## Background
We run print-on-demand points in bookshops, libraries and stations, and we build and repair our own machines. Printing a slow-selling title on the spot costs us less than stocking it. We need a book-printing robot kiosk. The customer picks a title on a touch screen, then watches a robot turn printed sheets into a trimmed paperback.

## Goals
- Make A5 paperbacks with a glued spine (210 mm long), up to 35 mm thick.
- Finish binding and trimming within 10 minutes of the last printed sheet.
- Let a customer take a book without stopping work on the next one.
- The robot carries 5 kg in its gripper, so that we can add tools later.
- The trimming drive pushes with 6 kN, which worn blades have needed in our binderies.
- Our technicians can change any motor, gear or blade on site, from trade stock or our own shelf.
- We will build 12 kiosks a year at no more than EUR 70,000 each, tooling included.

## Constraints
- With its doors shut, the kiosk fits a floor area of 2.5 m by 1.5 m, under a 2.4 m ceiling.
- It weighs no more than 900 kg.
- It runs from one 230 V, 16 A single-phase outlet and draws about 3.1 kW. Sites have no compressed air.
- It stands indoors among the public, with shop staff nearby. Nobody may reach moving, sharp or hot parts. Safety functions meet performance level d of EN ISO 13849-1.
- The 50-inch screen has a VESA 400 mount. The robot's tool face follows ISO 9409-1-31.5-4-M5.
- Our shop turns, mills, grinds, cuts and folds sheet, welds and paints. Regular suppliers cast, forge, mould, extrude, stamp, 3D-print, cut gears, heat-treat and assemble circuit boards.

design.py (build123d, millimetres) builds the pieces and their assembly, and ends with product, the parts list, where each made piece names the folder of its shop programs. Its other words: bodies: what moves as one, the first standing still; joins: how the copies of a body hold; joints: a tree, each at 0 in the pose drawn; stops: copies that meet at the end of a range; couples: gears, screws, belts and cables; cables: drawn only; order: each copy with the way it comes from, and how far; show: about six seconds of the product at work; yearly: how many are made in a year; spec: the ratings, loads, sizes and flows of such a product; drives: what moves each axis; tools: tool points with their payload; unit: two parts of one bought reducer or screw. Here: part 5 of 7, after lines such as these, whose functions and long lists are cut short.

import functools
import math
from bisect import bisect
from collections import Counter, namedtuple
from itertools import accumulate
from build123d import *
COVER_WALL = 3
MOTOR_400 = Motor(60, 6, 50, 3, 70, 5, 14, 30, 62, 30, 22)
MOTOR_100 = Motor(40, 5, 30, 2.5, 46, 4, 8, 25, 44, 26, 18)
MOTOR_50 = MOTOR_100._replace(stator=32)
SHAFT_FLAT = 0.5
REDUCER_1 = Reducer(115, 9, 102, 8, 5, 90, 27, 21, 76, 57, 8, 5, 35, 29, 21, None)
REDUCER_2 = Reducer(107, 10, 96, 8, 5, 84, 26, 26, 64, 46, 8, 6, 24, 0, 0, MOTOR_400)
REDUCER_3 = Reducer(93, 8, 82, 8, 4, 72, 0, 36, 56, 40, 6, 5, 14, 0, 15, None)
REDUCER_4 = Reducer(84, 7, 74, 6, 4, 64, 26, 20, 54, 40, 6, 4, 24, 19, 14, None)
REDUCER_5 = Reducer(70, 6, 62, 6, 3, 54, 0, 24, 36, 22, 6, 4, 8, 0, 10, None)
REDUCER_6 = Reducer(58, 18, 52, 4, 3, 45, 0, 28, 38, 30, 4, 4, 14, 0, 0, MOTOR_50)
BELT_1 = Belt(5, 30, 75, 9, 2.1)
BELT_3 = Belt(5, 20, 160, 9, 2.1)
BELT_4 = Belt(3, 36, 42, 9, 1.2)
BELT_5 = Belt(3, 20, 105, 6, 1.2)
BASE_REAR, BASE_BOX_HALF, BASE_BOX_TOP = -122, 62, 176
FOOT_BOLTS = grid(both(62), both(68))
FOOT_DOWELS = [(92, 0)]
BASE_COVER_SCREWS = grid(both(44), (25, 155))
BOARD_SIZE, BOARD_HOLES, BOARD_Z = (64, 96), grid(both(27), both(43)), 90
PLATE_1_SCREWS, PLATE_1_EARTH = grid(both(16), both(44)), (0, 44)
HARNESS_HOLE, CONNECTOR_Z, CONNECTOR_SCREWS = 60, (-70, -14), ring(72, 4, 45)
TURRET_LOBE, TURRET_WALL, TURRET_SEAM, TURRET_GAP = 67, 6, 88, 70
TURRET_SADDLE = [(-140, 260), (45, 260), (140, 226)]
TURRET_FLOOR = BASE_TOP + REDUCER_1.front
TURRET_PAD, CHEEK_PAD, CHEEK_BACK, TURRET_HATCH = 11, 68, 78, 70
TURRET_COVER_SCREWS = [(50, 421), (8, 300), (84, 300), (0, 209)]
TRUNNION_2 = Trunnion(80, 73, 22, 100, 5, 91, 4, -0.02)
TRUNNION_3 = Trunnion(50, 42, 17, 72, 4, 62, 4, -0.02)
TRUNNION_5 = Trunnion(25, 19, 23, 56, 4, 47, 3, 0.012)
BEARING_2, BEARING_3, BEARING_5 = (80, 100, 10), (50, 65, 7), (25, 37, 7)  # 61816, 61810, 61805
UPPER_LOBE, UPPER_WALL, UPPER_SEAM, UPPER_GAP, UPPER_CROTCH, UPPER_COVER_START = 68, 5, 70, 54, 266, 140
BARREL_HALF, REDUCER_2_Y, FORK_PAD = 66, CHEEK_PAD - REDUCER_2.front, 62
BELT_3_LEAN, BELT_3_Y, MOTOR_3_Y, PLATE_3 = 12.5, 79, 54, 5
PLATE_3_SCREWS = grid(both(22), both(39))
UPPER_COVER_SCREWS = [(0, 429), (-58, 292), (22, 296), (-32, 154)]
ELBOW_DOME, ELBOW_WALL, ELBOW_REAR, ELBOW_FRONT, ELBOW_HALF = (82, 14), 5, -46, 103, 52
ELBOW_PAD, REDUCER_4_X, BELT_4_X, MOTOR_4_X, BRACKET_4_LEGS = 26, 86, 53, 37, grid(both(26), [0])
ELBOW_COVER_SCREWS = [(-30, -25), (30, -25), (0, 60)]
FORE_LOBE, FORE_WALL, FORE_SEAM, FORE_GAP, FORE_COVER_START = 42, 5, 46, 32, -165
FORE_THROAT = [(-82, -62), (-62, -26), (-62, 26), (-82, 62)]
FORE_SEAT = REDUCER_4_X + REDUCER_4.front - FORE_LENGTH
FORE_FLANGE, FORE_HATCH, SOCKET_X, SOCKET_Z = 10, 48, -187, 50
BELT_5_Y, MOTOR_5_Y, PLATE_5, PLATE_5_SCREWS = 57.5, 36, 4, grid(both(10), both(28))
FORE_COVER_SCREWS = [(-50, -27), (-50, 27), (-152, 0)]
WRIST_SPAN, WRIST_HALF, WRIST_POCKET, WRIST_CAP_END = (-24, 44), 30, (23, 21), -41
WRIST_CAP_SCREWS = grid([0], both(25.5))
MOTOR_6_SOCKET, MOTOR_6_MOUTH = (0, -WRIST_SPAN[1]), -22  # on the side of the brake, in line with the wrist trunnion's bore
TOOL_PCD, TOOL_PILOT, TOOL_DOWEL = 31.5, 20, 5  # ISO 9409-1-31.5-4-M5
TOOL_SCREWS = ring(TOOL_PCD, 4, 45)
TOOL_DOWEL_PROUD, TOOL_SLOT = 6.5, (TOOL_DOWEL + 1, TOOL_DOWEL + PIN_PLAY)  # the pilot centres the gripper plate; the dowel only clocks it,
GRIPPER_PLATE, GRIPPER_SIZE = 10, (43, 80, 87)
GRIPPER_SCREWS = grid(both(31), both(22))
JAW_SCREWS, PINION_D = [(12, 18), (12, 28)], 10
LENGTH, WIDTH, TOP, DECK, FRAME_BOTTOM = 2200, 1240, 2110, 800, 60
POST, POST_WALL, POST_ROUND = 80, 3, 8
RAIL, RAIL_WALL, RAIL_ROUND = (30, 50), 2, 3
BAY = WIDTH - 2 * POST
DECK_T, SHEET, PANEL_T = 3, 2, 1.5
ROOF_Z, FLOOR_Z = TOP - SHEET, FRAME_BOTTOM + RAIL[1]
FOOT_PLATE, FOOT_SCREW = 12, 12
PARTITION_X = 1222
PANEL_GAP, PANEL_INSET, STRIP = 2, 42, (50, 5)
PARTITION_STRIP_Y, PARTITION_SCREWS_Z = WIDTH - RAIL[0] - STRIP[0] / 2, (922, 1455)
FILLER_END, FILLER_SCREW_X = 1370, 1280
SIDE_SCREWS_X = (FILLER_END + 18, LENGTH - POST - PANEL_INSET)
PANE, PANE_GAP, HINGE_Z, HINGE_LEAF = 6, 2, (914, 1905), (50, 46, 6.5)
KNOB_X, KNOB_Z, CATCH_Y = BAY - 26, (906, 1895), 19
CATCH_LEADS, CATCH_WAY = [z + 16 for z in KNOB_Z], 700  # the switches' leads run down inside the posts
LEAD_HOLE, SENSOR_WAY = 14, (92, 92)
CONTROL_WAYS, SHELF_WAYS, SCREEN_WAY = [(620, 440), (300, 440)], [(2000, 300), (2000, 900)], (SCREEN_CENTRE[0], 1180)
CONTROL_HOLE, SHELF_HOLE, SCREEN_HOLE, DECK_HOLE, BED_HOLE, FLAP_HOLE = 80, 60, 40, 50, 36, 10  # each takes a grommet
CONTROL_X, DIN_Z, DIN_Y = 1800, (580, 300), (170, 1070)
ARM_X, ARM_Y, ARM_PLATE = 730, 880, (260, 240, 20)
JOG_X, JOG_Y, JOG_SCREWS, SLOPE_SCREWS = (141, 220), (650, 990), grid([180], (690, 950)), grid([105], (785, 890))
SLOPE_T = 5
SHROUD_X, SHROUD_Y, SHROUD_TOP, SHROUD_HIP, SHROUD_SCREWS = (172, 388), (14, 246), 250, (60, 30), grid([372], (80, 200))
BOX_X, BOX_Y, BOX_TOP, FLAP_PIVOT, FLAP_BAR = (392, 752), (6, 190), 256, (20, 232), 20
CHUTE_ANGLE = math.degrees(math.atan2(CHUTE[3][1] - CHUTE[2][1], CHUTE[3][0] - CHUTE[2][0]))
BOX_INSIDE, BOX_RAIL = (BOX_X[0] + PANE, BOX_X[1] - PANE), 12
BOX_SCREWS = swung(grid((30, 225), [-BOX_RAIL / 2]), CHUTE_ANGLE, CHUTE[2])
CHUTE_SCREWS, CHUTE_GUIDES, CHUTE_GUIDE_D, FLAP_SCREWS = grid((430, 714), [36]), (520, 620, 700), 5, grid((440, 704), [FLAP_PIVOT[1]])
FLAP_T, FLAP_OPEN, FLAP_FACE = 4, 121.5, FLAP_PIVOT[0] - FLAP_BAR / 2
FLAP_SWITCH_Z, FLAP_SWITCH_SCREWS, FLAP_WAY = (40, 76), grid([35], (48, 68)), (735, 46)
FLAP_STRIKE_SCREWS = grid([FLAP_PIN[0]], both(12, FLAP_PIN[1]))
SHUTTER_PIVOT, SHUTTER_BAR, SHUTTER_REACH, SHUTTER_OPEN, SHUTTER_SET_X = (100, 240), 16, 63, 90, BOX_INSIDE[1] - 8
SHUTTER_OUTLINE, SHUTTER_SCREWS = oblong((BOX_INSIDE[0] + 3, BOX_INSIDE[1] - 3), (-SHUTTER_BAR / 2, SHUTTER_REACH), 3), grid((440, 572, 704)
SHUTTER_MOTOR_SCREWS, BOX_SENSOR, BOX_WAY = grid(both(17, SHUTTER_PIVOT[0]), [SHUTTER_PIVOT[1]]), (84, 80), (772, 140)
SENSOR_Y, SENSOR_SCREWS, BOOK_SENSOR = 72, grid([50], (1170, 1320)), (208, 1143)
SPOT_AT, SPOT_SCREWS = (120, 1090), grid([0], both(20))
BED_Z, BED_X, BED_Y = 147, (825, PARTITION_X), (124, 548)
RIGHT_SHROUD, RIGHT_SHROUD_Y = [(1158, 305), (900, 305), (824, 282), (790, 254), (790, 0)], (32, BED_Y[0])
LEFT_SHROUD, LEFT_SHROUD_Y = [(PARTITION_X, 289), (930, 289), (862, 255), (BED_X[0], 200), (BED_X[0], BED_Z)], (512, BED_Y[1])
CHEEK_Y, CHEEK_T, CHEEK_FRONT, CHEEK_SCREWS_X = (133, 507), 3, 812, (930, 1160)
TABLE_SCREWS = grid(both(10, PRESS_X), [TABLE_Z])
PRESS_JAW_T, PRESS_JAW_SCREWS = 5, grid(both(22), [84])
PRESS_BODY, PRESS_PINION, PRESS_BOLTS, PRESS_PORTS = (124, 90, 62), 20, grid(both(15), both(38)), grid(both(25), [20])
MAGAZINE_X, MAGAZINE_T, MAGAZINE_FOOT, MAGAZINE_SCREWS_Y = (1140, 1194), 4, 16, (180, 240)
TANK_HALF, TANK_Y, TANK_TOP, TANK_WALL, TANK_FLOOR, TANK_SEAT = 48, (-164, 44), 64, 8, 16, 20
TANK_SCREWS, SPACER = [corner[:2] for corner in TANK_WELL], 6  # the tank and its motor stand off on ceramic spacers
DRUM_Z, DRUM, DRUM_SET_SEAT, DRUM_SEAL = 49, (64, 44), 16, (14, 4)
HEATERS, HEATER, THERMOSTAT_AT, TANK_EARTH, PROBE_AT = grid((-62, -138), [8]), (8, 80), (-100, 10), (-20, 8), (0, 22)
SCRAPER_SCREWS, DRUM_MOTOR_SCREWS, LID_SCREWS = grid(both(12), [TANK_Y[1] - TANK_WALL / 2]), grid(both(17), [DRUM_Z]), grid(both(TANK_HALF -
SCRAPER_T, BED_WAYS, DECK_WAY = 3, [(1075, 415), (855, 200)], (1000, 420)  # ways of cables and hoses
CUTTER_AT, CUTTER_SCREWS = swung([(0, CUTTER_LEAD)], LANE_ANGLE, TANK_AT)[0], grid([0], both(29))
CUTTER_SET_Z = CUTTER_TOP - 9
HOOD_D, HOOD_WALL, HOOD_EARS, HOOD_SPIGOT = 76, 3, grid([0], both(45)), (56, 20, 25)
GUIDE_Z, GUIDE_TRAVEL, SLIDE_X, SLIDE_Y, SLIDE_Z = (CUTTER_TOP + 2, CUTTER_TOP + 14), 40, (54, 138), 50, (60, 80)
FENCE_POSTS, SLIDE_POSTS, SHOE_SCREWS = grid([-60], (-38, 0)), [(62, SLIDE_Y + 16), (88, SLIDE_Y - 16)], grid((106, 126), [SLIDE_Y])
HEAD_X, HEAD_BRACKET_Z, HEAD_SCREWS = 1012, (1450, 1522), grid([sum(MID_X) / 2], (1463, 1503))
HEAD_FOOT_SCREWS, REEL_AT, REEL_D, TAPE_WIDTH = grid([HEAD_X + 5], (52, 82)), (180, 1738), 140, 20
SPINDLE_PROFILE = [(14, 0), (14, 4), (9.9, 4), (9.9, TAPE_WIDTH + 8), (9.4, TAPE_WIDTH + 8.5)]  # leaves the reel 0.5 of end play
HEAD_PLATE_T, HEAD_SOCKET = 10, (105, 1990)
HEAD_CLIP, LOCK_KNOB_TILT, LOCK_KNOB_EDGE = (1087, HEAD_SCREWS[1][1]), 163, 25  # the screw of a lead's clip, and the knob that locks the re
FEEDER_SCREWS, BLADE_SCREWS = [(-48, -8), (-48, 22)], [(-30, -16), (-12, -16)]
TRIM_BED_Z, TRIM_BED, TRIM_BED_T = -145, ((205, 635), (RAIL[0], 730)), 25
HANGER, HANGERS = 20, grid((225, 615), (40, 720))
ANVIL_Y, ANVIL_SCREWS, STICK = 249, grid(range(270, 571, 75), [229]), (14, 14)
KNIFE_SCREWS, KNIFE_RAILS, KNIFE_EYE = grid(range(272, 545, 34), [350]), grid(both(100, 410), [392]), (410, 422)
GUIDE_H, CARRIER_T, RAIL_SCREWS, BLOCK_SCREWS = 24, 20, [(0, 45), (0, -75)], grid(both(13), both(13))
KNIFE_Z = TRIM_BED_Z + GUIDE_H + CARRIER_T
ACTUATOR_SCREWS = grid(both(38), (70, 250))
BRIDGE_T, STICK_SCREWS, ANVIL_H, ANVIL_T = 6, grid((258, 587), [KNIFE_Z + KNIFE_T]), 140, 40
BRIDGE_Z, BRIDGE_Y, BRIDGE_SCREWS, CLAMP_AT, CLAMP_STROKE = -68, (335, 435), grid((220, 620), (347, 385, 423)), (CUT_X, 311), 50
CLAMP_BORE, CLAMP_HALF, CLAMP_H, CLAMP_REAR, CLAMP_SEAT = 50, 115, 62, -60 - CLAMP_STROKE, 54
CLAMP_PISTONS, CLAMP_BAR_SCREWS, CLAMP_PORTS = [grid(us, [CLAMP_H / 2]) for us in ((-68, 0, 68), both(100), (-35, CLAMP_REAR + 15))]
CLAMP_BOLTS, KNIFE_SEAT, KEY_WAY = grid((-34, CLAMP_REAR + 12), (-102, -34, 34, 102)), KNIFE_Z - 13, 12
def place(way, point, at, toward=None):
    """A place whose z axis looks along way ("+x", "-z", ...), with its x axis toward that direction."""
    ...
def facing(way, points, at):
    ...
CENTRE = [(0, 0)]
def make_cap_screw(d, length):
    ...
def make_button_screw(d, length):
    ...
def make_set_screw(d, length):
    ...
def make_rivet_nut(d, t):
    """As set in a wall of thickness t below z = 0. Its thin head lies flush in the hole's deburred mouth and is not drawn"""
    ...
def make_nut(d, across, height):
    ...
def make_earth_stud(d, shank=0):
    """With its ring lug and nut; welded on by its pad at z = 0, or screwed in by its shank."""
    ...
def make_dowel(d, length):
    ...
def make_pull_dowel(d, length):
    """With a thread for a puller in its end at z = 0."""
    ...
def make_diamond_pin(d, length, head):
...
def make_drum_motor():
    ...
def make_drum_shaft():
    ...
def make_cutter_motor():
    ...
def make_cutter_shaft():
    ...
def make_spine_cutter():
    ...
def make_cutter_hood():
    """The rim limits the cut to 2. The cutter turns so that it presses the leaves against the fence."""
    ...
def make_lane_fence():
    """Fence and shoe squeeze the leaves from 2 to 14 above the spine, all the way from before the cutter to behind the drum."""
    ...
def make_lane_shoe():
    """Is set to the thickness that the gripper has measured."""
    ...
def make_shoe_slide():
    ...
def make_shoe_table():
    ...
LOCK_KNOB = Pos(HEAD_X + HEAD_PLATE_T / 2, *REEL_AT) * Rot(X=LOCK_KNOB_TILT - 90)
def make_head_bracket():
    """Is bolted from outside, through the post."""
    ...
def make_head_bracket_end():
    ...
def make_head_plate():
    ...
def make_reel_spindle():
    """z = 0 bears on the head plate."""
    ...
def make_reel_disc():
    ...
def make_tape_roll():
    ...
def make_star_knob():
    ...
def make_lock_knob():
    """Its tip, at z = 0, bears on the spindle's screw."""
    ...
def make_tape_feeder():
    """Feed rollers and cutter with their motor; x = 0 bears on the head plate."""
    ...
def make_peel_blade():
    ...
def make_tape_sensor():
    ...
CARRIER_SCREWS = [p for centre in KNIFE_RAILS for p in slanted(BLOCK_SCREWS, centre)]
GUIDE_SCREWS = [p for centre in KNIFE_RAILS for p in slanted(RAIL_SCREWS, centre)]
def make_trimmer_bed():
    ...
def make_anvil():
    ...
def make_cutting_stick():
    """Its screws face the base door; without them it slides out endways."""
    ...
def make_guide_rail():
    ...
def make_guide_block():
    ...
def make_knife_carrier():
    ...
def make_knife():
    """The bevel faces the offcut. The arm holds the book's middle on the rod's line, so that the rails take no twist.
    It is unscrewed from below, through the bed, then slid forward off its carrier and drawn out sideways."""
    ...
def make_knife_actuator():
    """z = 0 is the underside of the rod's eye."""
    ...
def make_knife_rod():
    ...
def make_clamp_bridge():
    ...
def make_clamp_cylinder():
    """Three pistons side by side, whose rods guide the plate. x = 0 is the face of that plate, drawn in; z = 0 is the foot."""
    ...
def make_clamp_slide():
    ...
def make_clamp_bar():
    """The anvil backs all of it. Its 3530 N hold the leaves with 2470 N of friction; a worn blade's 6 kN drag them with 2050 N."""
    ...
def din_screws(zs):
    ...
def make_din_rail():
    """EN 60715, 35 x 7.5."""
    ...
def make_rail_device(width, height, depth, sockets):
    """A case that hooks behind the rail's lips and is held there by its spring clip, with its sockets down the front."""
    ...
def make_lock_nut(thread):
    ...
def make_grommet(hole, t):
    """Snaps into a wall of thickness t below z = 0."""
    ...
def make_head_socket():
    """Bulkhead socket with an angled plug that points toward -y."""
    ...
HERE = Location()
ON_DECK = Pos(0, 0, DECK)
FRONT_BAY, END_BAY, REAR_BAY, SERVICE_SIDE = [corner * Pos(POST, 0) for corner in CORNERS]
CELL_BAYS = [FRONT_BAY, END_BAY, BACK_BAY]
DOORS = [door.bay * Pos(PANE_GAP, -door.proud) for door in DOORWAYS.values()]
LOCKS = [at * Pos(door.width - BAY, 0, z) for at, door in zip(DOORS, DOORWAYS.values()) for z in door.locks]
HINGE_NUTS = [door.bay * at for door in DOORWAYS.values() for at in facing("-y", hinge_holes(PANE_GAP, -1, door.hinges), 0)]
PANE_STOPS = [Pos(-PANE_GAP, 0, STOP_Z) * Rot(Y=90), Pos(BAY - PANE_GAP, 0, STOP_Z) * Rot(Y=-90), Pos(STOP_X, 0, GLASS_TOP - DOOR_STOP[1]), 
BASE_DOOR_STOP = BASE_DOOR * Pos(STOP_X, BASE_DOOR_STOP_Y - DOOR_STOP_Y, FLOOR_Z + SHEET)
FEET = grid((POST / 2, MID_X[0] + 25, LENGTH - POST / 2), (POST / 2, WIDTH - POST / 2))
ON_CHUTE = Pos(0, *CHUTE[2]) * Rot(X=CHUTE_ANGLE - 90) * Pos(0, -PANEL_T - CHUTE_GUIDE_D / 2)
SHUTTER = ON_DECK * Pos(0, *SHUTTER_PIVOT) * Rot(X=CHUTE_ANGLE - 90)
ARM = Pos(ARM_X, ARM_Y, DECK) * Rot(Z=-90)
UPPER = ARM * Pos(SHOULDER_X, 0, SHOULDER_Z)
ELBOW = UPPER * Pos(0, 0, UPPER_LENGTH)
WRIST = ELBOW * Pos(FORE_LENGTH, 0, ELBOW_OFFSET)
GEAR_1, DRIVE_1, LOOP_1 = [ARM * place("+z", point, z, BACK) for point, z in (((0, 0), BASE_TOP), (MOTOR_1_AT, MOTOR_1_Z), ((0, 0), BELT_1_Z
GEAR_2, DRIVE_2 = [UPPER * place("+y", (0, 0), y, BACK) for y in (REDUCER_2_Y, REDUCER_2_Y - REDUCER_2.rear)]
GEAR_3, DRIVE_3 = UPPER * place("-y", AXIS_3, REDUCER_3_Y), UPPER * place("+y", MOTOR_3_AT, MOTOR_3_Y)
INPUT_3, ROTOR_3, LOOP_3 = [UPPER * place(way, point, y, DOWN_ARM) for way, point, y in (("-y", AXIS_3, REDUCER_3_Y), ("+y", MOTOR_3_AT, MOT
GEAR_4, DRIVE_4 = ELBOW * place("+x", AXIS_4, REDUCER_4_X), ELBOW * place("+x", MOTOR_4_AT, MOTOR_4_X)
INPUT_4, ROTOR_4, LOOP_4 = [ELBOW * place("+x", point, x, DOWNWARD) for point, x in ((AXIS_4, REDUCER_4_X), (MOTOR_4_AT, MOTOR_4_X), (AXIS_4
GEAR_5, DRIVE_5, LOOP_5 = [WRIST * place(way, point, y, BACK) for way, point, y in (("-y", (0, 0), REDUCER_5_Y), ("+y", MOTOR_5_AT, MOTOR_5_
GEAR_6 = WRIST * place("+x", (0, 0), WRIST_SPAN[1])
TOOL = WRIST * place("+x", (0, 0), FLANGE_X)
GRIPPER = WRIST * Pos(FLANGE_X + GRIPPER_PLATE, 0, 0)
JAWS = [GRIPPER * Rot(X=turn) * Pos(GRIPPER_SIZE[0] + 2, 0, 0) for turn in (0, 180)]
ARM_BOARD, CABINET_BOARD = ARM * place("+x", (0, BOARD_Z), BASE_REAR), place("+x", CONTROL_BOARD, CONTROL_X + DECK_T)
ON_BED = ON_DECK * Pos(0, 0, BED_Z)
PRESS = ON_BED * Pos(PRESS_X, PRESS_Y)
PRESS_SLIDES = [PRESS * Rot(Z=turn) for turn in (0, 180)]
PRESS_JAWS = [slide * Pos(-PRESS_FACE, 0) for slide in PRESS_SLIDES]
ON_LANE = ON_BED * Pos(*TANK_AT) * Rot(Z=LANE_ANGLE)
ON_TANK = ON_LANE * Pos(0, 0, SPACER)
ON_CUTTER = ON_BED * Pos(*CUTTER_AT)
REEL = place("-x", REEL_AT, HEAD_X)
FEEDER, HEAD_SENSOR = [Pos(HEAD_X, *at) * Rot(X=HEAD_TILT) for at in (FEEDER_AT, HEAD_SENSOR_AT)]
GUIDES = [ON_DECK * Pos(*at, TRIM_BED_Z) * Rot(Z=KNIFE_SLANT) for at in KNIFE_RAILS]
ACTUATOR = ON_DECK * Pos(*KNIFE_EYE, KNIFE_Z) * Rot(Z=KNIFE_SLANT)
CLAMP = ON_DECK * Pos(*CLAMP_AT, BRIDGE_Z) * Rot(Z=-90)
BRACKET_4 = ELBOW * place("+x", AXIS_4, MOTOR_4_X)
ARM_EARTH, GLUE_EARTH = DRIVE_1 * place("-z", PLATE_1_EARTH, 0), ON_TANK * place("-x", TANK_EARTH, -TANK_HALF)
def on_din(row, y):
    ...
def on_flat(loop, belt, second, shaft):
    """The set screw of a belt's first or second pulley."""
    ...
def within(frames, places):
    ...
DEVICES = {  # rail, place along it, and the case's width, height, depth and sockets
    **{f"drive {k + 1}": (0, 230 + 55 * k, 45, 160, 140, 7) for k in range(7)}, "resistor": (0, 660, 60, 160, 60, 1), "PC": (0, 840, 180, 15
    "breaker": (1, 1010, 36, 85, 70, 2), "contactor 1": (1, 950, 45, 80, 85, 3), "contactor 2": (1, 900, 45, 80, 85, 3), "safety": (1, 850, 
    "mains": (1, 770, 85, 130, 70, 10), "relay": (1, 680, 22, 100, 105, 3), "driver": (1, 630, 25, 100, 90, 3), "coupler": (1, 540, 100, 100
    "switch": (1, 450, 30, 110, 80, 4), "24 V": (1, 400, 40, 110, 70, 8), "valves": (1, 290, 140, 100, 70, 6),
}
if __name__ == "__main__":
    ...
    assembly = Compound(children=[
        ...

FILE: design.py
        ON_DECK * make_binder_cowl(),  # Binder cowl-1
        ON_DECK * Pos(0, LEFT_SHROUD_Y[1]) * make_binder_cowl_side(),  # Binder cowl side-1
        *[ON_DECK * Pos(0, y) * make_binder_hood_side() for y in (RIGHT_SHROUD_Y[0], RIGHT_SHROUD_Y[1] - SHEET)],  # Binder hood side
        ON_DECK * make_binder_hood(),  # Binder hood-1
        *[at * make_roof_rim() for at in CELL_BAYS],  # Roof rim
        Pos(0, 0, ROOF_Z) * make_roof(),  # Roof-1
        *[bay * Pos(x, 0) * make_low_strip() for bay in CELL_BAYS[1:] for x in (PANEL_INSET, BAY - PANEL_INSET)],  # Low strip
        *[Pos(x, 0) * make_tall_strip() for x in (FILLER_SCREW_X, *SIDE_SCREWS_X)],  # Tall strip
        *[REAR_BAY * Pos(x, 0) * make_end_strip() for x in (PANEL_INSET, BAY - PANEL_INSET)],  # End strip
        Pos(PARTITION_X + SHEET - PANEL_T, PARTITION_STRIP_Y) * Rot(Z=-90) * make_partition_strip(),  # Partition strip-1
        *[at * make_door_stop() for at in within(DOORS[:1], PANE_STOPS[:3]) + within(DOORS[1:3], PANE_STOPS) + [BASE_DOOR_STOP]],  # Door stop
        *[Pos(*at, FRAME_BOTTOM - FOOT_PLATE - 6) * make_nut(FOOT_SCREW, 18, 6) for at in FEET],  # Foot lock nut
        *[Pos(*at) * make_levelling_foot() for at in FEET],  # Levelling foot
        DOORS[0] * place("-x", (CATCH_Y, CATCH_WAY), BAY - PANE_GAP) * make_grommet(LEAD_HOLE, POST_WALL),  # Lead grommet-1
        DOORS[1] * place("-x", (CATCH_Y, CATCH_WAY), BAY - PANE_GAP) * make_grommet(LEAD_HOLE, POST_WALL),  # Lead grommet-2
        DOORS[2] * place("-x", (CATCH_Y, CATCH_WAY), BAY - PANE_GAP) * make_grommet(LEAD_HOLE, POST_WALL),  # Lead grommet-3
        ON_DECK * Pos(*SENSOR_WAY) * make_grommet(LEAD_HOLE, POST_WALL),  # Lead grommet-4
        ON_DECK * Pos(*BOX_WAY) * make_grommet(LEAD_HOLE, POST_WALL),  # Lead grommet-5
        ON_DECK * Pos(*FLAP_WAY) * make_grommet(FLAP_HOLE, DECK_T),  # Grommet 10-1
        ON_DECK * place("-z", DECK_WAY, -DECK_T) * make_grommet(DECK_HOLE, DECK_T),  # Grommet 50-1
        *[at * make_grommet(BED_HOLE, DECK_T) for at in within([ON_BED], facing("+z", BED_WAYS, 0))],  # Grommet 36
        *[at * make_grommet(SHELF_HOLE, DECK_T) for at in facing("+z", SHELF_WAYS, DECK)],  # Grommet 60
        *[at * make_grommet(CONTROL_HOLE, DECK_T) for at in facing("+x", CONTROL_WAYS, CONTROL_X + DECK_T)],  # Grommet 80
        *[at * make_rivet_nut(5, POST_WALL) for at in HINGE_NUTS],  # Rivet nut M5
        *[at * make_rivet_nut(4, POST_WALL) for at in within(LOCKS, facing("-x", catch_holes(CATCH_Y, [0]), BAY - PANE_GAP))],  # Rivet nut M4
        *[at * make_rivet_nut(4, POST_WALL) for at in facing("+x", SENSOR_SCREWS, POST)],  # Rivet nut M4
        *[at * make_rivet_nut(5, DECK_T) for at in facing("-y", [*HEAD_SCREWS, HEAD_CLIP], RAIL[0])],  # Rivet nut M5
        *[at * make_rivet_nut(5, DECK_T) for at in facing("+x", din_screws(DIN_Z), CONTROL_X + DECK_T)],  # Rivet nut M5
        *[at * make_rivet_nut(4, DECK_T) for at in facing("+z", JOG_SCREWS + SLOPE_SCREWS + CHUTE_SCREWS, DECK)],  # Rivet nut M4
        *[at * make_rivet_nut(4, DECK_T) for at in facing("+z", BED_NUTS[4], DECK + BED_Z)],  # Rivet nut M4
        *[at * make_rivet_nut(5, DECK_T) for at in facing("+z", BED_NUTS[5], DECK + BED_Z)],  # Rivet nut M5
        *[at * make_rivet_nut(6, DECK_T) for at in facing("+z", BED_NUTS[6], DECK + BED_Z)],  # Rivet nut M6
        ON_DECK * make_shroud_wall(),  # Shroud wall-1
        ON_DECK * make_shroud_side(),  # Shroud side-1
        ON_DECK * make_shroud_back(),  # Shroud back-1
        ON_DECK * Pos(sum(SHROUD_X) / 2, sum(SHROUD_Y) / 2, SHROUD_TOP) * make_shroud_cap(),  # Shroud cap-1
        *[at * make_rivet_nut(4, SHEET) for at in facing("-z", SHROUD_SCREWS, DECK)],  # Rivet nut M4 thin wall
        *[ON_DECK * at * make_button_screw(4, 12) for at in facing("-z", SHROUD_SCREWS, -DECK_T)],  # Shroud screw
        ON_DECK * make_trimmer_bed(),  # Trimmer bed-1
        ON_DECK * make_anvil(),  # Anvil-1
        ON_DECK * make_cutting_stick(),  # Cutting stick-1
        *[ON_DECK * at * make_cap_screw(4, 35) for at in facing("-y", STICK_SCREWS, ANVIL_Y - ANVIL_T)],  # Stick screw
        *[ON_DECK * at * make_cap_screw(8, 40) for at in facing("-z", ANVIL_SCREWS, TRIM_BED_Z - TRIM_BED_T)],  # Anvil screw
        *[at * make_guide_rail() for at in GUIDES],  # Knife rail
        *[at * make_guide_block() for at in GUIDES],  # Knife carriage
        *[ON_DECK * at * make_cap_screw(4, 20) for at in facing("+z", GUIDE_SCREWS, TRIM_BED_Z + 9.5)],  # Knife rail screw
        ON_DECK * make_knife_carrier(),  # Knife carrier-1
        *[ON_DECK * at * make_cap_screw(4, 20) for at in facing("+z", CARRIER_SCREWS, KNIFE_Z - 5)],  # Carrier screw
        ON_DECK * make_knife(),  # Knife-1
        *[ON_DECK * at * make_cap_screw(6, 20) for at in facing("-z", KNIFE_SCREWS, KNIFE_SEAT)],  # Knife screw
        ACTUATOR * make_knife_actuator(),  # Knife actuator-1
        ACTUATOR * make_knife_rod(),  # Knife rod-1
        *[ACTUATOR * at * make_cap_screw(8, 25) for at in facing("+z", ACTUATOR_SCREWS, 10 - GUIDE_H - CARRIER_T)],  # Actuator screw
        *[ACTUATOR * at * make_cap_screw(10, 35) for at in facing("+z", CENTRE, 16)],  # Rod eye screw
        ON_DECK * make_clamp_bridge(),  # Clamp bridge-1
        *[ON_DECK * at * make_cap_screw(6, 16) for at in facing("+z", BRIDGE_SCREWS, TRIM_BED_Z + BRIDGE_T)],  # Bridge screw
        CLAMP * make_clamp_cylinder(),  # Clamp cylinder-1
        CLAMP * make_clamp_slide(),  # Clamp slide-1
        CLAMP * make_clamp_bar(),  # Clamp bar-1
        *[CLAMP * at * make_cap_screw(6, 16) for at in facing("+x", CLAMP_BAR_SCREWS, 5)],  # Clamp bar screw
        *[CLAMP * at * make_cap_screw(6, 60) for at in facing("+z", CLAMP_BOLTS, CLAMP_SEAT)],  # Clamp cylinder screw
        *[ON_DECK * at * make_cap_screw(8, 40) for at in facing("-z", HANGERS, TRIM_BED_Z - TRIM_BED_T)],  # Hanger screw
        ARM * make_base(),  # Base-1
        GEAR_1 * make_reducer_housing(REDUCER_1),  # Axis 1 circular spline-1
        GEAR_1 * make_reducer_output(REDUCER_1),  # Axis 1 flexspline-1
        GEAR_1 * make_wave_generator(REDUCER_1),  # Axis 1 wave generator-1
        GEAR_1 * make_reducer_seal(REDUCER_1),  # Axis 1 lip seal-1
        LOOP_1 * make_pulley(BELT_1, REDUCER_1.shaft),  # Axis 1 input pulley-1
        on_flat(LOOP_1, BELT_1, 0, REDUCER_1.shaft) * make_set_screw(4, 4),  # Pulley set screw M4-1
        *[GEAR_1 * at * make_cap_screw(5, 20) for at in facing("+z", flange_screws(REDUCER_1), REDUCER_1.flange)],  # Axis 1 flange screw
        DRIVE_1 * make_motor_stator(MOTOR_400),  # Motor 400 W stator-1
        DRIVE_1 * make_motor_rotor(MOTOR_400),  # Motor 400 W rotor-1
        DRIVE_1 * make_motor_brake(MOTOR_400),  # Motor 400 W brake-1
        DRIVE_1 * make_motor_encoder(MOTOR_400),  # Motor 400 W encoder-1
        DRIVE_1 * make_motor_plate_1(),  # Motor plate 1-1
        *[DRIVE_1 * at * make_cap_screw(5, 12) for at in facing("-z", motor_screws(MOTOR_400), -MOTOR_400.flange)],  # Axis 1 motor screw
        ARM_EARTH * make_earth_stud(4, 6),  # Earth screw-1
        LOOP_1 * Pos(BELT_1.centres, 0) * make_pulley(BELT_1, MOTOR_400.shaft, False),  # Axis 1 motor pulley-1
        on_flat(LOOP_1, BELT_1, 1, MOTOR_400.shaft) * make_set_screw(4, 4),  # Pulley set screw M4-2
        *[DRIVE_1 * at * make_cap_screw(5, 16) for at in facing("-z", PLATE_1_SCREWS, 0)],  # Motor plate 1 screw
        LOOP_1 * make_belt(BELT_1),  # Axis 1 belt-1
        ARM * make_base_cover(),  # Base cover-1
        ARM * make_brake_keypad(),  # Brake keypad-1
        *[at * make_board_spacer() for at in within([ARM_BOARD], facing("+z", BOARD_HOLES, 0))],  # Board spacer
        ARM_BOARD * Pos(0, 0, 5) * make_output_board(),  # Output board-1
        *[ARM_BOARD * at * make_button_screw(3, 5) for at in facing("+z", BOARD_HOLES, 6.6)],  # Board screw
        *[ARM * at * make_button_screw(4, 10) for at in facing("-x", BASE_COVER_SCREWS, BASE_REAR - 3)],  # Base cover screw
        ARM * make_turret(),  # Turret-1
        *[ARM * at * make_cap_screw(5, 20) for at in facing("+z", output_screws(REDUCER_1), TURRET_FLOOR + TURRET_PAD)],  # Axis 1 output screw
        ARM * Pos(0, 0, TURRET_FLOOR + TURRET_PAD) * make_cable_tube_1(),  # Cable tube 1-1
        ARM * Pos(0, 0, TURRET_FLOOR + TURRET_PAD) * make_cable_clamp_1(),  # Cable clamp 1-1
        ARM * Pos(0, 0, TURRET_SADDLE[0][1]) * make_sealing_cap(TURRET_HATCH),  # Turret hatch cap-1
        UPPER * make_upper_arm(),  # Upper arm-1
        GEAR_2 * make_reducer_housing(REDUCER_2),  # Axis 2 circular spline-1
        GEAR_2 * make_reducer_output(REDUCER_2),  # Axis 2 flexspline-1
        GEAR_2 * make_wave_generator(REDUCER_2),  # Axis 2 wave generator-1
        GEAR_2 * make_reducer_seal(REDUCER_2),  # Axis 2 lip seal-1
        *[GEAR_2 * at * make_cap_screw(5, 20) for at in facing("+z", flange_screws(REDUCER_2), REDUCER_2.flange)],  # Axis 2 flange screw
        UPPER * place("+y", (0, 0), -BARREL_HALF) * make_bearing_ring(BEARING_2, True),  # Shoulder bearing outer ring-1
        UPPER * place("+y", (0, 0), -BARREL_HALF) * make_bearing_ring(BEARING_2, False),  # Shoulder bearing inner ring-1
        ARM * place("-y", CHEEK_DOWELS[0], CHEEK_BACK) * make_pull_dowel(5, 20),  # Shoulder dowel-1
        ARM * place("-y", CHEEK_DOWELS[1], CHEEK_BACK, DOWEL_LINE) * make_diamond_pin(5, 20, 10),  # Shoulder diamond pin-1
        *[ARM * at * make_cap_screw(6, 20) for at in facing("+y", output_screws(REDUCER_2, AXIS_2), CHEEK_BACK)],  # Axis 2 output screw
        DRIVE_2 * make_motor_stator(MOTOR_400),  # Motor 400 W stator-2
        DRIVE_2 * make_motor_rotor(MOTOR_400),  # Motor 400 W rotor-2
        DRIVE_2 * make_motor_brake(MOTOR_400),  # Motor 400 W brake-2
        DRIVE_2 * make_motor_encoder(MOTOR_400),  # Motor 400 W encoder-2
        *[DRIVE_2 * at * make_cap_screw(5, 16) for at in facing("-z", motor_screws(MOTOR_400), -MOTOR_400.flange)],  # Axis 2 motor screw
        ARM * place("+y", AXIS_2, -CHEEK_BACK) * make_shoulder_trunnion(),  # Shoulder trunnion-1
        *[ARM * place("+y", AXIS_2, -CHEEK_BACK) * at * make_cap_screw(4, 12) for at in facing("-z", trunnion_screws(TRUNNION_2), -TRUNNION_2.thick)],  # Shoulder trunnion screw
        ARM * make_turret_drive_cover(),  # Turret drive cover-1
        ARM * make_turret_cable_cover(),  # Turret cable cover-1
        *[ARM * at * make_cap_screw(4, 12) for at in facing("+y", TURRET_COVER_SCREWS, TURRET_SEAM + COVER_WALL)],  # Turret cover screw
        *[ARM * at * make_cap_screw(4, 12) for at in facing("-y", TURRET_COVER_SCREWS, -TURRET_SEAM - COVER_WALL)],  # Turret cover screw
        ELBOW * make_elbow(),  # Elbow-1
        ELBOW * place("+y", (0, 0), -ELBOW_HALF) * make_bearing_ring(BEARING_3, True),  # Elbow bearing outer ring-1
        ELBOW * place("+y", (0, 0), -ELBOW_HALF) * make_bearing_ring(BEARING_3, False),  # Elbow bearing inner ring-1
        GEAR_3 * make_reducer_housing(REDUCER_3),  # Axis 3 circular spline-1
        GEAR_3 * make_reducer_output(REDUCER_3),  # Axis 3 flexspline-1
        INPUT_3 * make_wave_generator(REDUCER_3),  # Axis 3 wave generator-1
        GEAR_3 * make_reducer_seal(REDUCER_3),  # Axis 3 lip seal-1
        LOOP_3 * make_pulley(BELT_3, REDUCER_3.shaft),  # Axis 3 pulley-1
        on_flat(LOOP_3, BELT_3, 0, REDUCER_3.shaft) * make_set_screw(4, 4),  # Pulley set screw M4-3
        *[GEAR_3 * at * make_cap_screw(4, 16) for at in facing("-z", flange_screws(REDUCER_3), 0)],  # Axis 3 flange screw
        *[ELBOW * at * make_cap_screw(5, 16) for at in facing("-y", output_screws(REDUCER_3), ELBOW_PAD)],  # Axis 3 output screw
        UPPER * place("+y", AXIS_3, -FORK_PAD) * make_elbow_trunnion(),  # Elbow trunnion-1
        *[UPPER * place("+y", AXIS_3, -FORK_PAD) * at * make_cap_screw(4, 12) for at in facing("-z", trunnion_screws(TRUNNION_3), -TRUNNION_3.thick)],  # Elbow trunnion screw
        DRIVE_3 * make_motor_stator(MOTOR_400),  # Motor 400 W stator-3
        ROTOR_3 * make_motor_rotor(MOTOR_400),  # Motor 400 W rotor-3
        DRIVE_3 * make_motor_brake(MOTOR_400),  # Motor 400 W brake-3
        DRIVE_3 * make_motor_encoder(MOTOR_400),  # Motor 400 W encoder-3
        DRIVE_3 * make_motor_plate_3(),  # Motor plate 3-1
        *[DRIVE_3 * at * make_cap_screw(5, 12) for at in facing("-z", motor_screws(MOTOR_400), -MOTOR_400.flange)],  # Axis 3 motor screw
        LOOP_3 * Pos(BELT_3.centres, 0) * make_pulley(BELT_3, MOTOR_400.shaft, False),  # Axis 3 motor pulley-1
        on_flat(LOOP_3, BELT_3, 1, MOTOR_400.shaft) * make_set_screw(4, 4),  # Pulley set screw M4-4
        *[DRIVE_3 * at * make_cap_screw(4, 12) for at in facing("+z", PLATE_3_SCREWS, PLATE_3)],  # Motor plate 3 screw
        LOOP_3 * make_belt(BELT_3),  # Axis 3 belt-1
        UPPER * make_upper_belt_cover(),  # Upper belt cover-1
        UPPER * make_upper_cable_cover(),  # Upper cable cover-1
        *[UPPER * at * make_cap_screw(4, 12) for at in facing("+y", UPPER_COVER_SCREWS, UPPER_SEAM + COVER_WALL)],  # Upper cover screw
        *[UPPER * at * make_cap_screw(4, 12) for at in facing("-y", UPPER_COVER_SCREWS, -UPPER_SEAM - COVER_WALL)],  # Upper cover screw
        GEAR_4 * make_reducer_housing(REDUCER_4),  # Axis 4 circular spline-1
        GEAR_4 * make_reducer_output(REDUCER_4),  # Axis 4 flexspline-1
        INPUT_4 * make_wave_generator(REDUCER_4),  # Axis 4 wave generator-1
        GEAR_4 * make_reducer_seal(REDUCER_4),  # Axis 4 lip seal-1
        LOOP_4 * make_pulley(BELT_4, REDUCER_4.shaft),  # Axis 4 input pulley-1
        on_flat(LOOP_4, BELT_4, 0, REDUCER_4.shaft) * make_set_screw(3, 3),  # Pulley set screw M3-1
        *[GEAR_4 * at * make_cap_screw(4, 16) for at in facing("+z", flange_screws(REDUCER_4), REDUCER_4.flange)],  # Axis 4 flange screw
        DRIVE_4 * make_motor_stator(MOTOR_100),  # Motor 100 W stator-1
        ROTOR_4 * make_motor_rotor(MOTOR_100),  # Motor 100 W rotor-1
        DRIVE_4 * make_motor_brake(MOTOR_100),  # Motor 100 W brake-1
        DRIVE_4 * make_motor_encoder(MOTOR_100),  # Motor 100 W encoder-1
        BRACKET_4 * make_motor_bracket_4(),  # Motor bracket 4-1
        *[DRIVE_4 * at * make_cap_screw(4, 10) for at in facing("-z", motor_screws(MOTOR_100), -MOTOR_100.flange)],  # Axis 4 motor screw
        LOOP_4 * Pos(BELT_4.centres, 0) * make_pulley(BELT_4, MOTOR_100.shaft, False),  # Axis 4 motor pulley-1
        on_flat(LOOP_4, BELT_4, 1, MOTOR_100.shaft) * make_set_screw(3, 3),  # Pulley set screw M3-2
        *[BRACKET_4 * at * make_washer(*WASHER_4) for at in facing("-z", BRACKET_4_LEGS, 0)],  # Motor bracket washer
        *[BRACKET_4 * at * make_cap_screw(4, 30) for at in facing("-z", BRACKET_4_LEGS, -WASHER_4[2])],  # Motor bracket screw
        LOOP_4 * make_belt(BELT_4),  # Axis 4 belt-1
        ELBOW * make_elbow_cover(),  # Elbow cover-1
        *[ELBOW * at * make_cap_screw(4, 10) for at in facing("-x", ELBOW_COVER_SCREWS, ELBOW_REAR - COVER_WALL)],  # Elbow cover screw
        WRIST * make_forearm(),  # Forearm-1
        *[WRIST * at * make_cap_screw(4, 16) for at in facing("+x", output_screws(REDUCER_4), FORE_SEAT + FORE_FLANGE)],  # Axis 4 output screw
        WRIST * place("+x", (0, 0), FORE_SEAT + FORE_FLANGE) * make_cable_tube_4(),  # Cable tube 4-1
        WRIST * place("+x", (0, 0), FORE_THROAT[1][0]) * make_sealing_cap(FORE_HATCH),  # Forearm hatch cap-1
        WRIST * make_wrist_housing(),  # Wrist housing-1
        WRIST * make_wrist_cap(),  # Wrist cap-1
        *[WRIST * at * make_cap_screw(3, 10) for at in facing("-x", WRIST_CAP_SCREWS, WRIST_SPAN[0] - 4)],  # Wrist cap screw
        GEAR_5 * make_reducer_housing(REDUCER_5),  # Axis 5 circular spline-1
        GEAR_5 * make_reducer_output(REDUCER_5),  # Axis 5 flexspline-1
        GEAR_5 * make_wave_generator(REDUCER_5),  # Axis 5 wave generator-1

        GEAR_5 * make_reducer_seal(REDUCER_5),  # Axis 5 lip seal-1
        LOOP_5 * make_pulley(BELT_5, REDUCER_5.shaft),  # Axis 5 pulley-1
        on_flat(LOOP_5, BELT_5, 0, REDUCER_5.shaft) * make_set_screw(3, 3),  # Pulley set screw M3-3
        *[GEAR_5 * at * make_cap_screw(3, 12) for at in facing("-z", flange_screws(REDUCER_5), 0)],  # Axis 5 flange screw
        *[WRIST * at * make_button_screw(4, 10) for at in facing("-y", output_screws(REDUCER_5), WRIST_POCKET[0])],  # Axis 5 output screw
        WRIST * place("+y", (0, 0), -FORE_SEAM) * make_wrist_trunnion(),  # Wrist trunnion-1
        WRIST * place("+y", (0, 0), -WRIST_HALF) * make_bearing_ring(BEARING_5, True),  # Wrist bearing outer ring-1
        WRIST * place("+y", (0, 0), -WRIST_HALF) * make_bearing_ring(BEARING_5, False),  # Wrist bearing inner ring-1
        *[WRIST * place("+y", (0, 0), -FORE_SEAM) * at * make_cap_screw(3, 10) for at in facing("-z", trunnion_screws(TRUNNION_5), -TRUNNION_5.thick)],  # Wrist trunnion screw
        DRIVE_5 * make_motor_stator(MOTOR_100),  # Motor 100 W stator-2
        DRIVE_5 * make_motor_rotor(MOTOR_100),  # Motor 100 W rotor-2
        DRIVE_5 * make_motor_brake(MOTOR_100),  # Motor 100 W brake-2
        DRIVE_5 * make_motor_encoder(MOTOR_100),  # Motor 100 W encoder-2
        DRIVE_5 * make_motor_plate_5(),  # Motor plate 5-1
        *[DRIVE_5 * at * make_cap_screw(4, 10) for at in facing("-z", motor_screws(MOTOR_100), -MOTOR_100.flange)],  # Axis 5 motor screw
        LOOP_5 * Pos(BELT_5.centres, 0) * make_pulley(BELT_5, MOTOR_100.shaft, False),  # Axis 5 motor pulley-1
        on_flat(LOOP_5, BELT_5, 1, MOTOR_100.shaft) * make_set_screw(3, 3),  # Pulley set screw M3-4
        *[DRIVE_5 * at * make_cap_screw(4, 10) for at in facing("+z", PLATE_5_SCREWS, PLATE_5)],  # Motor plate 5 screw
        LOOP_5 * make_belt(BELT_5),  # Axis 5 belt-1
        WRIST * make_fore_belt_cover(),  # Fore belt cover-1
        WRIST * make_fore_cable_cover(),  # Fore cable cover-1
        *[WRIST * at * make_cap_screw(4, 10) for at in facing("+y", FORE_COVER_SCREWS, FORE_SEAM + COVER_WALL)],  # Fore cover screw
        *[WRIST * at * make_cap_screw(4, 10) for at in facing("-y", FORE_COVER_SCREWS, -FORE_SEAM - COVER_WALL)],  # Fore cover screw
        WRIST * Pos(SOCKET_X, 0, SOCKET_Z) * make_tool_socket(),  # Tool socket-1
        GEAR_6 * make_reducer_housing(REDUCER_6),  # Axis 6 circular spline-1
        GEAR_6 * make_reducer_output(REDUCER_6),  # Axis 6 flexspline-1
        GEAR_6 * make_wave_generator(REDUCER_6),  # Axis 6 wave generator-1
        GEAR_6 * make_reducer_seal(REDUCER_6),  # Axis 6 lip seal-1
        GEAR_6 * make_motor_stator(MOTOR_50),  # Motor 50 W stator-1
        GEAR_6 * make_motor_rotor(MOTOR_50),  # Motor 50 W rotor-1
        GEAR_6 * make_motor_brake(MOTOR_50),  # Motor 50 W brake-1
        GEAR_6 * make_motor_encoder(MOTOR_50),  # Motor 50 W encoder-1
        GEAR_6 * place("-x", MOTOR_6_SOCKET, MOTOR_6_MOUTH) * make_motor_plug(),  # Motor plug-1
        *[GEAR_6 * at * make_cap_screw(4, 12) for at in facing("-z", motor_screws(MOTOR_50), -MOTOR_50.flange)],  # Axis 6 motor screw
        *[GEAR_6 * at * make_cap_screw(3, 25) for at in facing("+z", flange_screws(REDUCER_6), REDUCER_6.flange)],  # Axis 6 flange screw
        TOOL * make_tool_flange(),  # Tool flange-1
        *[TOOL * at * make_cap_screw(4, 10) for at in facing("+z", output_screws(REDUCER_6), -4.2)],  # Axis 6 output screw
        TOOL * place("-z", (TOOL_PCD / 2, 0), TOOL_DOWEL_PROUD) * make_diamond_pin(TOOL_DOWEL, 20, 6),  # Tool dowel-1
        TOOL * make_gripper_plate(),  # Gripper plate-1
        *[TOOL * at * make_cap_screw(5, 12) for at in facing("+z", TOOL_SCREWS, GRIPPER_PLATE - 5.5)],  # Gripper plate screw
        GRIPPER * make_gripper_body(),  # Gripper body-1
        GRIPPER * make_gripper_pinion(),  # Gripper pinion-1
        GRIPPER * make_gripper_slide(),  # Gripper slide-1
        GRIPPER * Rot(X=180) * make_gripper_slide(),  # Gripper slide-2
        *[GRIPPER * at * make_cap_screw(4, 20) for at in facing("+x", GRIPPER_SCREWS, 12)],  # Gripper screw
        JAWS[0] * make_jaw(),  # Jaw-1
        *[JAWS[0] * at * make_cap_screw(4, 16) for at in facing("+x", JAW_SCREWS, 8)],  # Jaw screw
        JAWS[0] * make_jaw_pad(),  # Jaw pad-1
        JAWS[1] * make_jaw(),  # Jaw-2
        *[JAWS[1] * at * make_cap_screw(4, 16) for at in facing("+x", JAW_SCREWS, 8)],  # Jaw screw
        JAWS[1] * make_jaw_pad(),  # Jaw pad-2
        *[at * make_dowel(8, 28) for at in within([ARM], facing("-z", FOOT_DOWELS, 12))],  # Foot dowel
        *[ARM * at * make_cap_screw(10, 45) for at in facing("-z", FOOT_BOLTS, -DECK_T - ARM_PLATE[2])],  # Foot bolt
        ARM * make_base_connector(),  # Base connector-1
        *[ARM * at * make_cap_screw(4, 12) for at in facing("-z", CONNECTOR_SCREWS, -DECK_T - ARM_PLATE[2] - 4)],  # Base connector screw
        PRESS * make_press_body(),  # Press cylinder-1
        PRESS * make_press_pinion(),  # Press pinion-1
        *[at * make_press_slide() for at in PRESS_SLIDES],  # Press slide
        *[at * make_press_jaw() for at in PRESS_JAWS],  # Press jaw
        *[at * make_button_screw(6, 16) for at in within(PRESS_JAWS, facing("-x", PRESS_JAW_SCREWS, 0))],  # Press jaw screw
        *[PRESS * at * make_cap_screw(6, 65) for at in facing("+z", PRESS_BOLTS, PRESS_BODY[2] - 7)],  # Press cylinder screw
        ON_DECK * make_near_cheek(),  # Near cheek-1
        ON_DECK * make_spine_table(),  # Spine table-1
        ON_DECK * make_tie_bar(),  # Tie bar-1
        ON_DECK * make_far_cheek(),  # Far cheek-1
        *[ON_DECK * at * make_button_screw(5, 12) for at in facing("-y", TABLE_SCREWS, CHEEK_Y[0]) + facing("+y", TABLE_SCREWS, CHEEK_Y[1])],  # Table screw
        *[ON_DECK * at * make_button_screw(5, 14) for at in facing("+z", cheek_screws(0) + cheek_screws(1), BED_Z + CHEEK_T)],  # Cheek screw
        *[at * make_washer(5.3, 12, SPACER) for at in within([ON_LANE], facing("+z", TANK_SCREWS, 0)) + within([ON_TANK], facing("+x", DRUM_MOTOR_SCREWS, TANK_HALF))],  # Ceramic spacer
        ON_TANK * make_glue_tank(),  # Glue tank-1
        ON_TANK * place("+x", (0, DRUM_Z), -TANK_HALF) * make_drum_bush(),  # Drum bush-1
        ON_TANK * place("+x", (0, DRUM_Z), TANK_HALF) * make_drum_seal(),  # Drum seal-1
        *[at * make_heater() for at in within([ON_TANK], facing("-x", HEATERS, -TANK_HALF))],  # Heater
        ON_TANK * place("-y", PROBE_AT, TANK_Y[0]) * make_glue_probe(),  # Glue probe-1
        ON_TANK * place("-x", THERMOSTAT_AT, -TANK_HALF) * make_thermostat(),  # Thermostat-1
        *[ON_TANK * at * make_cap_screw(4, 10) for at in facing("-x", [THERMOSTAT_AT], -TANK_HALF - 3)],  # Thermostat screw
        GLUE_EARTH * make_earth_stud(4, 6),  # Earth screw-2
        ON_TANK * place("+x", (0, DRUM_Z), 0) * make_glue_drum(),  # Glue drum-1
        ON_TANK * make_drum_motor(),  # Drum motor-1
        ON_TANK * make_drum_shaft(),  # Drum shaft-1
        *[ON_TANK * at * make_cap_screw(4, 40) for at in facing("+x", DRUM_MOTOR_SCREWS, TANK_HALF + SPACER + 24)],  # Drum motor screw
        *[ON_TANK * at * make_set_screw(5, 10) for at in facing("+z", CENTRE, DRUM_Z + 14 - SHAFT_FLAT)],  # Drum set screw
        ON_TANK * make_scraper(),  # Scraper-1
        *[ON_TANK * at * make_cap_screw(4, 10) for at in facing("+z", SCRAPER_SCREWS, TANK_TOP + SCRAPER_T)],  # Scraper screw
        *[ON_TANK * at * make_cap_screw(5, 35) for at in facing("+z", TANK_SCREWS, TANK_SEAT)],  # Tank screw
        ON_TANK * make_tank_lid(),  # Tank lid-1
        *[ON_TANK * at * make_button_screw(4, 8) for at in facing("+z", LID_SCREWS, TANK_TOP + PANEL_T)],  # Tank lid screw
        ON_CUTTER * make_cutter_motor(),  # Cutter motor-1
        ON_CUTTER * make_cutter_shaft(),  # Cutter shaft-1
        ON_CUTTER * make_spine_cutter(),  # Spine cutter-1
        *[ON_CUTTER * at * make_set_screw(4, 6) for at in facing("+x", [(0, CUTTER_SET_Z)], 11 - SHAFT_FLAT)],  # Cutter set screw
        *[ON_CUTTER * at * make_cap_screw(4, 14) for at in facing("+z", CUTTER_SCREWS, 5)],  # Cutter motor screw
        ON_CUTTER * make_cutter_hood(),  # Cutter hood-1
        *[ON_CUTTER * at * make_button_screw(4, 14) for at in facing("+z", HOOD_EARS, 4)],  # Cutter hood screw
        *[at * make_standoff(GUIDE_Z[0]) for at in within([ON_LANE], facing("+z", FENCE_POSTS, 0))],  # Fence post
        ON_LANE * make_lane_fence(),  # Lane fence-1
        *[at * make_standoff(SLIDE_Z[0]) for at in within([ON_LANE], facing("+z", SLIDE_POSTS, 0))],  # Slide post
        ON_LANE * make_shoe_slide(),  # Shoe slide-1
        ON_LANE * make_shoe_table(),  # Shoe table-1
        ON_LANE * make_lane_shoe(),  # Lane shoe-1
        *[ON_LANE * at * make_cap_screw(5, 20) for at in facing("+z", FENCE_POSTS + SHOE_SCREWS, GUIDE_Z[1]) + facing("+z", SLIDE_POSTS, SLIDE_Z[1] - 8)],  # Lane screw
        ON_DECK * Pos(MAGAZINE_X[1], 0) * make_rear_magazine_plate(),  # Rear magazine plate-1
        ON_DECK * Pos(MAGAZINE_X[0], 0) * make_front_magazine_plate(),  # Front magazine plate-1
        ON_DECK * make_magazine_floor(),  # Magazine floor-1
        *[ON_DECK * at * make_button_screw(5, 14) for at in facing("+z", MAGAZINE_SCREWS, BED_Z + MAGAZINE_T)],  # Magazine screw
        ON_DECK * make_jog_rail(),  # Jog rail-1
        ON_DECK * make_sloping_plate(),  # Sloping plate-1
        *[ON_DECK * at * make_button_screw(4, 12) for at in facing("+z", JOG_SCREWS, SHEET)],  # Deck screw
        *[ON_DECK * at * make_button_screw(4, 14) for at in facing("+z", SLOPE_SCREWS, SLOPE_T)],  # Sloping plate screw
        ON_DECK * Pos(176, 1075) * make_paper_roll(),  # Paper roll-1
        ON_DECK * make_chute(),  # Chute-1
        *[ON_DECK * Pos(x, 0) * ON_CHUTE * make_chute_guide() for x in CHUTE_GUIDES],  # Chute guide
        *[ON_DECK * Pos(0, *at) * Rot(X=CHUTE_ANGLE) * make_box_rail() for at in BOX_SCREWS],  # Box rail
        ON_DECK * Pos(BOX_X[0], 0) * make_box_side(),  # Box side-1
        *[ON_DECK * at * make_button_screw(5, 16) for at in facing("-x", BOX_SCREWS, BOX_X[0])],  # Box screw
        ON_DECK * make_flap_bar(),  # Flap bar-1
        ON_DECK * make_flap(),  # Flap-1
        *[ON_DECK * at * make_button_screw(4, 12) for at in facing("-y", FLAP_SCREWS, FLAP_FACE - FLAP_T)],  # Flap screw
        ON_DECK * make_flap_strike(),  # Flap strike-1
        *[ON_DECK * at * make_button_screw(4, 10) for at in facing("-y", FLAP_STRIKE_SCREWS, FLAP_FACE - FLAP_T)],  # Flap strike screw
        ON_DECK * place("-x", FLAP_PIVOT, BOX_INSIDE[0] + 0.5) * make_shoulder_screw(),  # Flap pivot-1
        ON_DECK * Pos(BOX_INSIDE[1], 0) * make_box_switch_side(),  # Box switch side-1
        ON_DECK * make_flap_switch(),  # Flap switch-1
        *[ON_DECK * at * make_button_screw(4, 16) for at in facing("+x", FLAP_SWITCH_SCREWS, BOX_X[1])],  # Flap switch screw
        *[ON_DECK * at * make_button_screw(5, 16) for at in facing("+x", BOX_SCREWS, BOX_X[1])],  # Box screw
        ON_DECK * place("+x", FLAP_PIVOT, BOX_INSIDE[1] - 0.5) * make_shoulder_screw(),  # Flap pivot-2
        SHUTTER * make_shutter_bar(),  # Shutter bar-1
        SHUTTER * Pos(0, 0, SHUTTER_BAR / 2 + FLAP_T) * Rot(X=-90) * make_shutter(),  # Shutter-1
        *[SHUTTER * at * make_button_screw(4, 12) for at in facing("+z", SHUTTER_SCREWS, SHUTTER_BAR / 2 + FLAP_T)],  # Shutter screw
        ON_DECK * place("-x", SHUTTER_PIVOT, BOX_INSIDE[0] + 0.5) * make_shoulder_screw(),  # Flap pivot-3
        ON_DECK * make_shutter_motor(),  # Shutter motor-1
        SHUTTER * make_shutter_shaft(),  # Shutter shaft-1
        *[ON_DECK * at * make_button_screw(4, 16) for at in facing("-x", SHUTTER_MOTOR_SCREWS, BOX_INSIDE[1])],  # Shutter motor screw
        SHUTTER * place("-y", (SHUTTER_SET_X, 0), SHAFT_FLAT - 9) * make_set_screw(4, 5),  # Shutter set screw-1
        *[ON_DECK * at * make_button_screw(4, 12) for at in facing("+z", CHUTE_SCREWS, PANEL_T)],  # Deck screw
        ON_DECK * make_box_hood(),  # Box hood-1
        HERE * make_sensor_bracket(),  # Sensor bracket-1
        place("+y", BOOK_SENSOR, SENSOR_Y) * make_book_sensor(),  # Book sensor-1
        place("+y", BOOK_SENSOR, SENSOR_Y - SHEET) * make_lock_nut(8),  # Sensor nut-1
        ON_DECK * place("-x", BOX_SENSOR, BOX_INSIDE[1]) * make_book_sensor(),  # Book sensor-2
        ON_DECK * place("-x", BOX_SENSOR, BOX_X[1]) * make_lock_nut(8),  # Sensor nut-2
        *[at * make_button_screw(4, 12) for at in facing("+x", SENSOR_SCREWS, POST + SHEET)],  # Sensor bracket screw
        Pos(*SPOT_AT, ROOF_Z) * make_spotlight(),  # Spotlight-1
        *[at * make_button_screw(5, 10) for at in facing("+z", about(SPOT_SCREWS, SPOT_AT), TOP)],  # Spotlight screw
        HERE * make_head_bracket(),  # Head bracket-1
        HERE * make_head_bracket_end(),  # Head bracket end-1
        HERE * make_head_plate(),  # Head plate-1
        *[at * make_cap_screw(5, 12) for at in facing("-z", HEAD_FOOT_SCREWS, HEAD_BRACKET_Z[1] - DECK_T)],  # Head plate screw
        FEEDER * make_tape_feeder(),  # Tape feeder-1
        *[FEEDER * at * make_cap_screw(4, 16) for at in facing("-x", FEEDER_SCREWS, -8)],  # Feeder screw
        FEEDER * make_peel_blade(),  # Peel blade-1
        *[FEEDER * at * make_button_screw(4, 10) for at in facing("-x", BLADE_SCREWS, -36)],  # Blade screw
        HEAD_SENSOR * make_tape_sensor(),  # Tape sensor-1
        *[HEAD_SENSOR * at * make_button_screw(4, 30) for at in facing("-x", CENTRE, -20)],  # Tape sensor screw
        REEL * make_reel_spindle(),  # Reel spindle-1
        *[at * make_cap_screw(6, 20) for at in facing("+x", [REEL_AT], HEAD_X + HEAD_PLATE_T)],  # Spindle screw
        REEL * Pos(0, 0, 4) * make_reel_disc(),  # Reel disc-1
        REEL * Pos(0, 0, 6) * make_tape_roll(),  # Tape roll-1
        REEL * Pos(0, 0, 6 + TAPE_WIDTH) * make_reel_disc(),  # Reel disc-2
        REEL * Pos(0, 0, SPINDLE_PROFILE[-1][1]) * make_star_knob(),  # Reel knob-1
        LOCK_KNOB * Pos(0, 0, 3) * make_lock_knob(),  # Spindle lock knob-1
        *[at * make_button_screw(5, 40) for at in facing("-y", HEAD_SCREWS, 0)],  # Head bracket screw
        place("-y", HEAD_CLIP, RAIL[0]) * make_button_screw(5, 12),  # Head clip screw-1
        place("-x", HEAD_SOCKET, PARTITION_X) * Rot(Z=180) * make_head_socket(),  # Head socket-1
        place("-x", HEAD_SOCKET, PARTITION_X + SHEET) * make_lock_nut(16),  # Head socket nut-1
        *[on_din(row, 0) * make_din_rail() for row in (0, 1)],  # DIN rail
        *[at * make_button_screw(5, 12) for at in facing("+x", din_screws(DIN_Z), CONTROL_X + DECK_T + 1)],  # DIN rail screw
        *[on_din(*DEVICES[f"drive {k}"][:2]) * make_rail_device(*DEVICES["drive 1"][2:]) for k in range(1, 8)],  # Servo drive
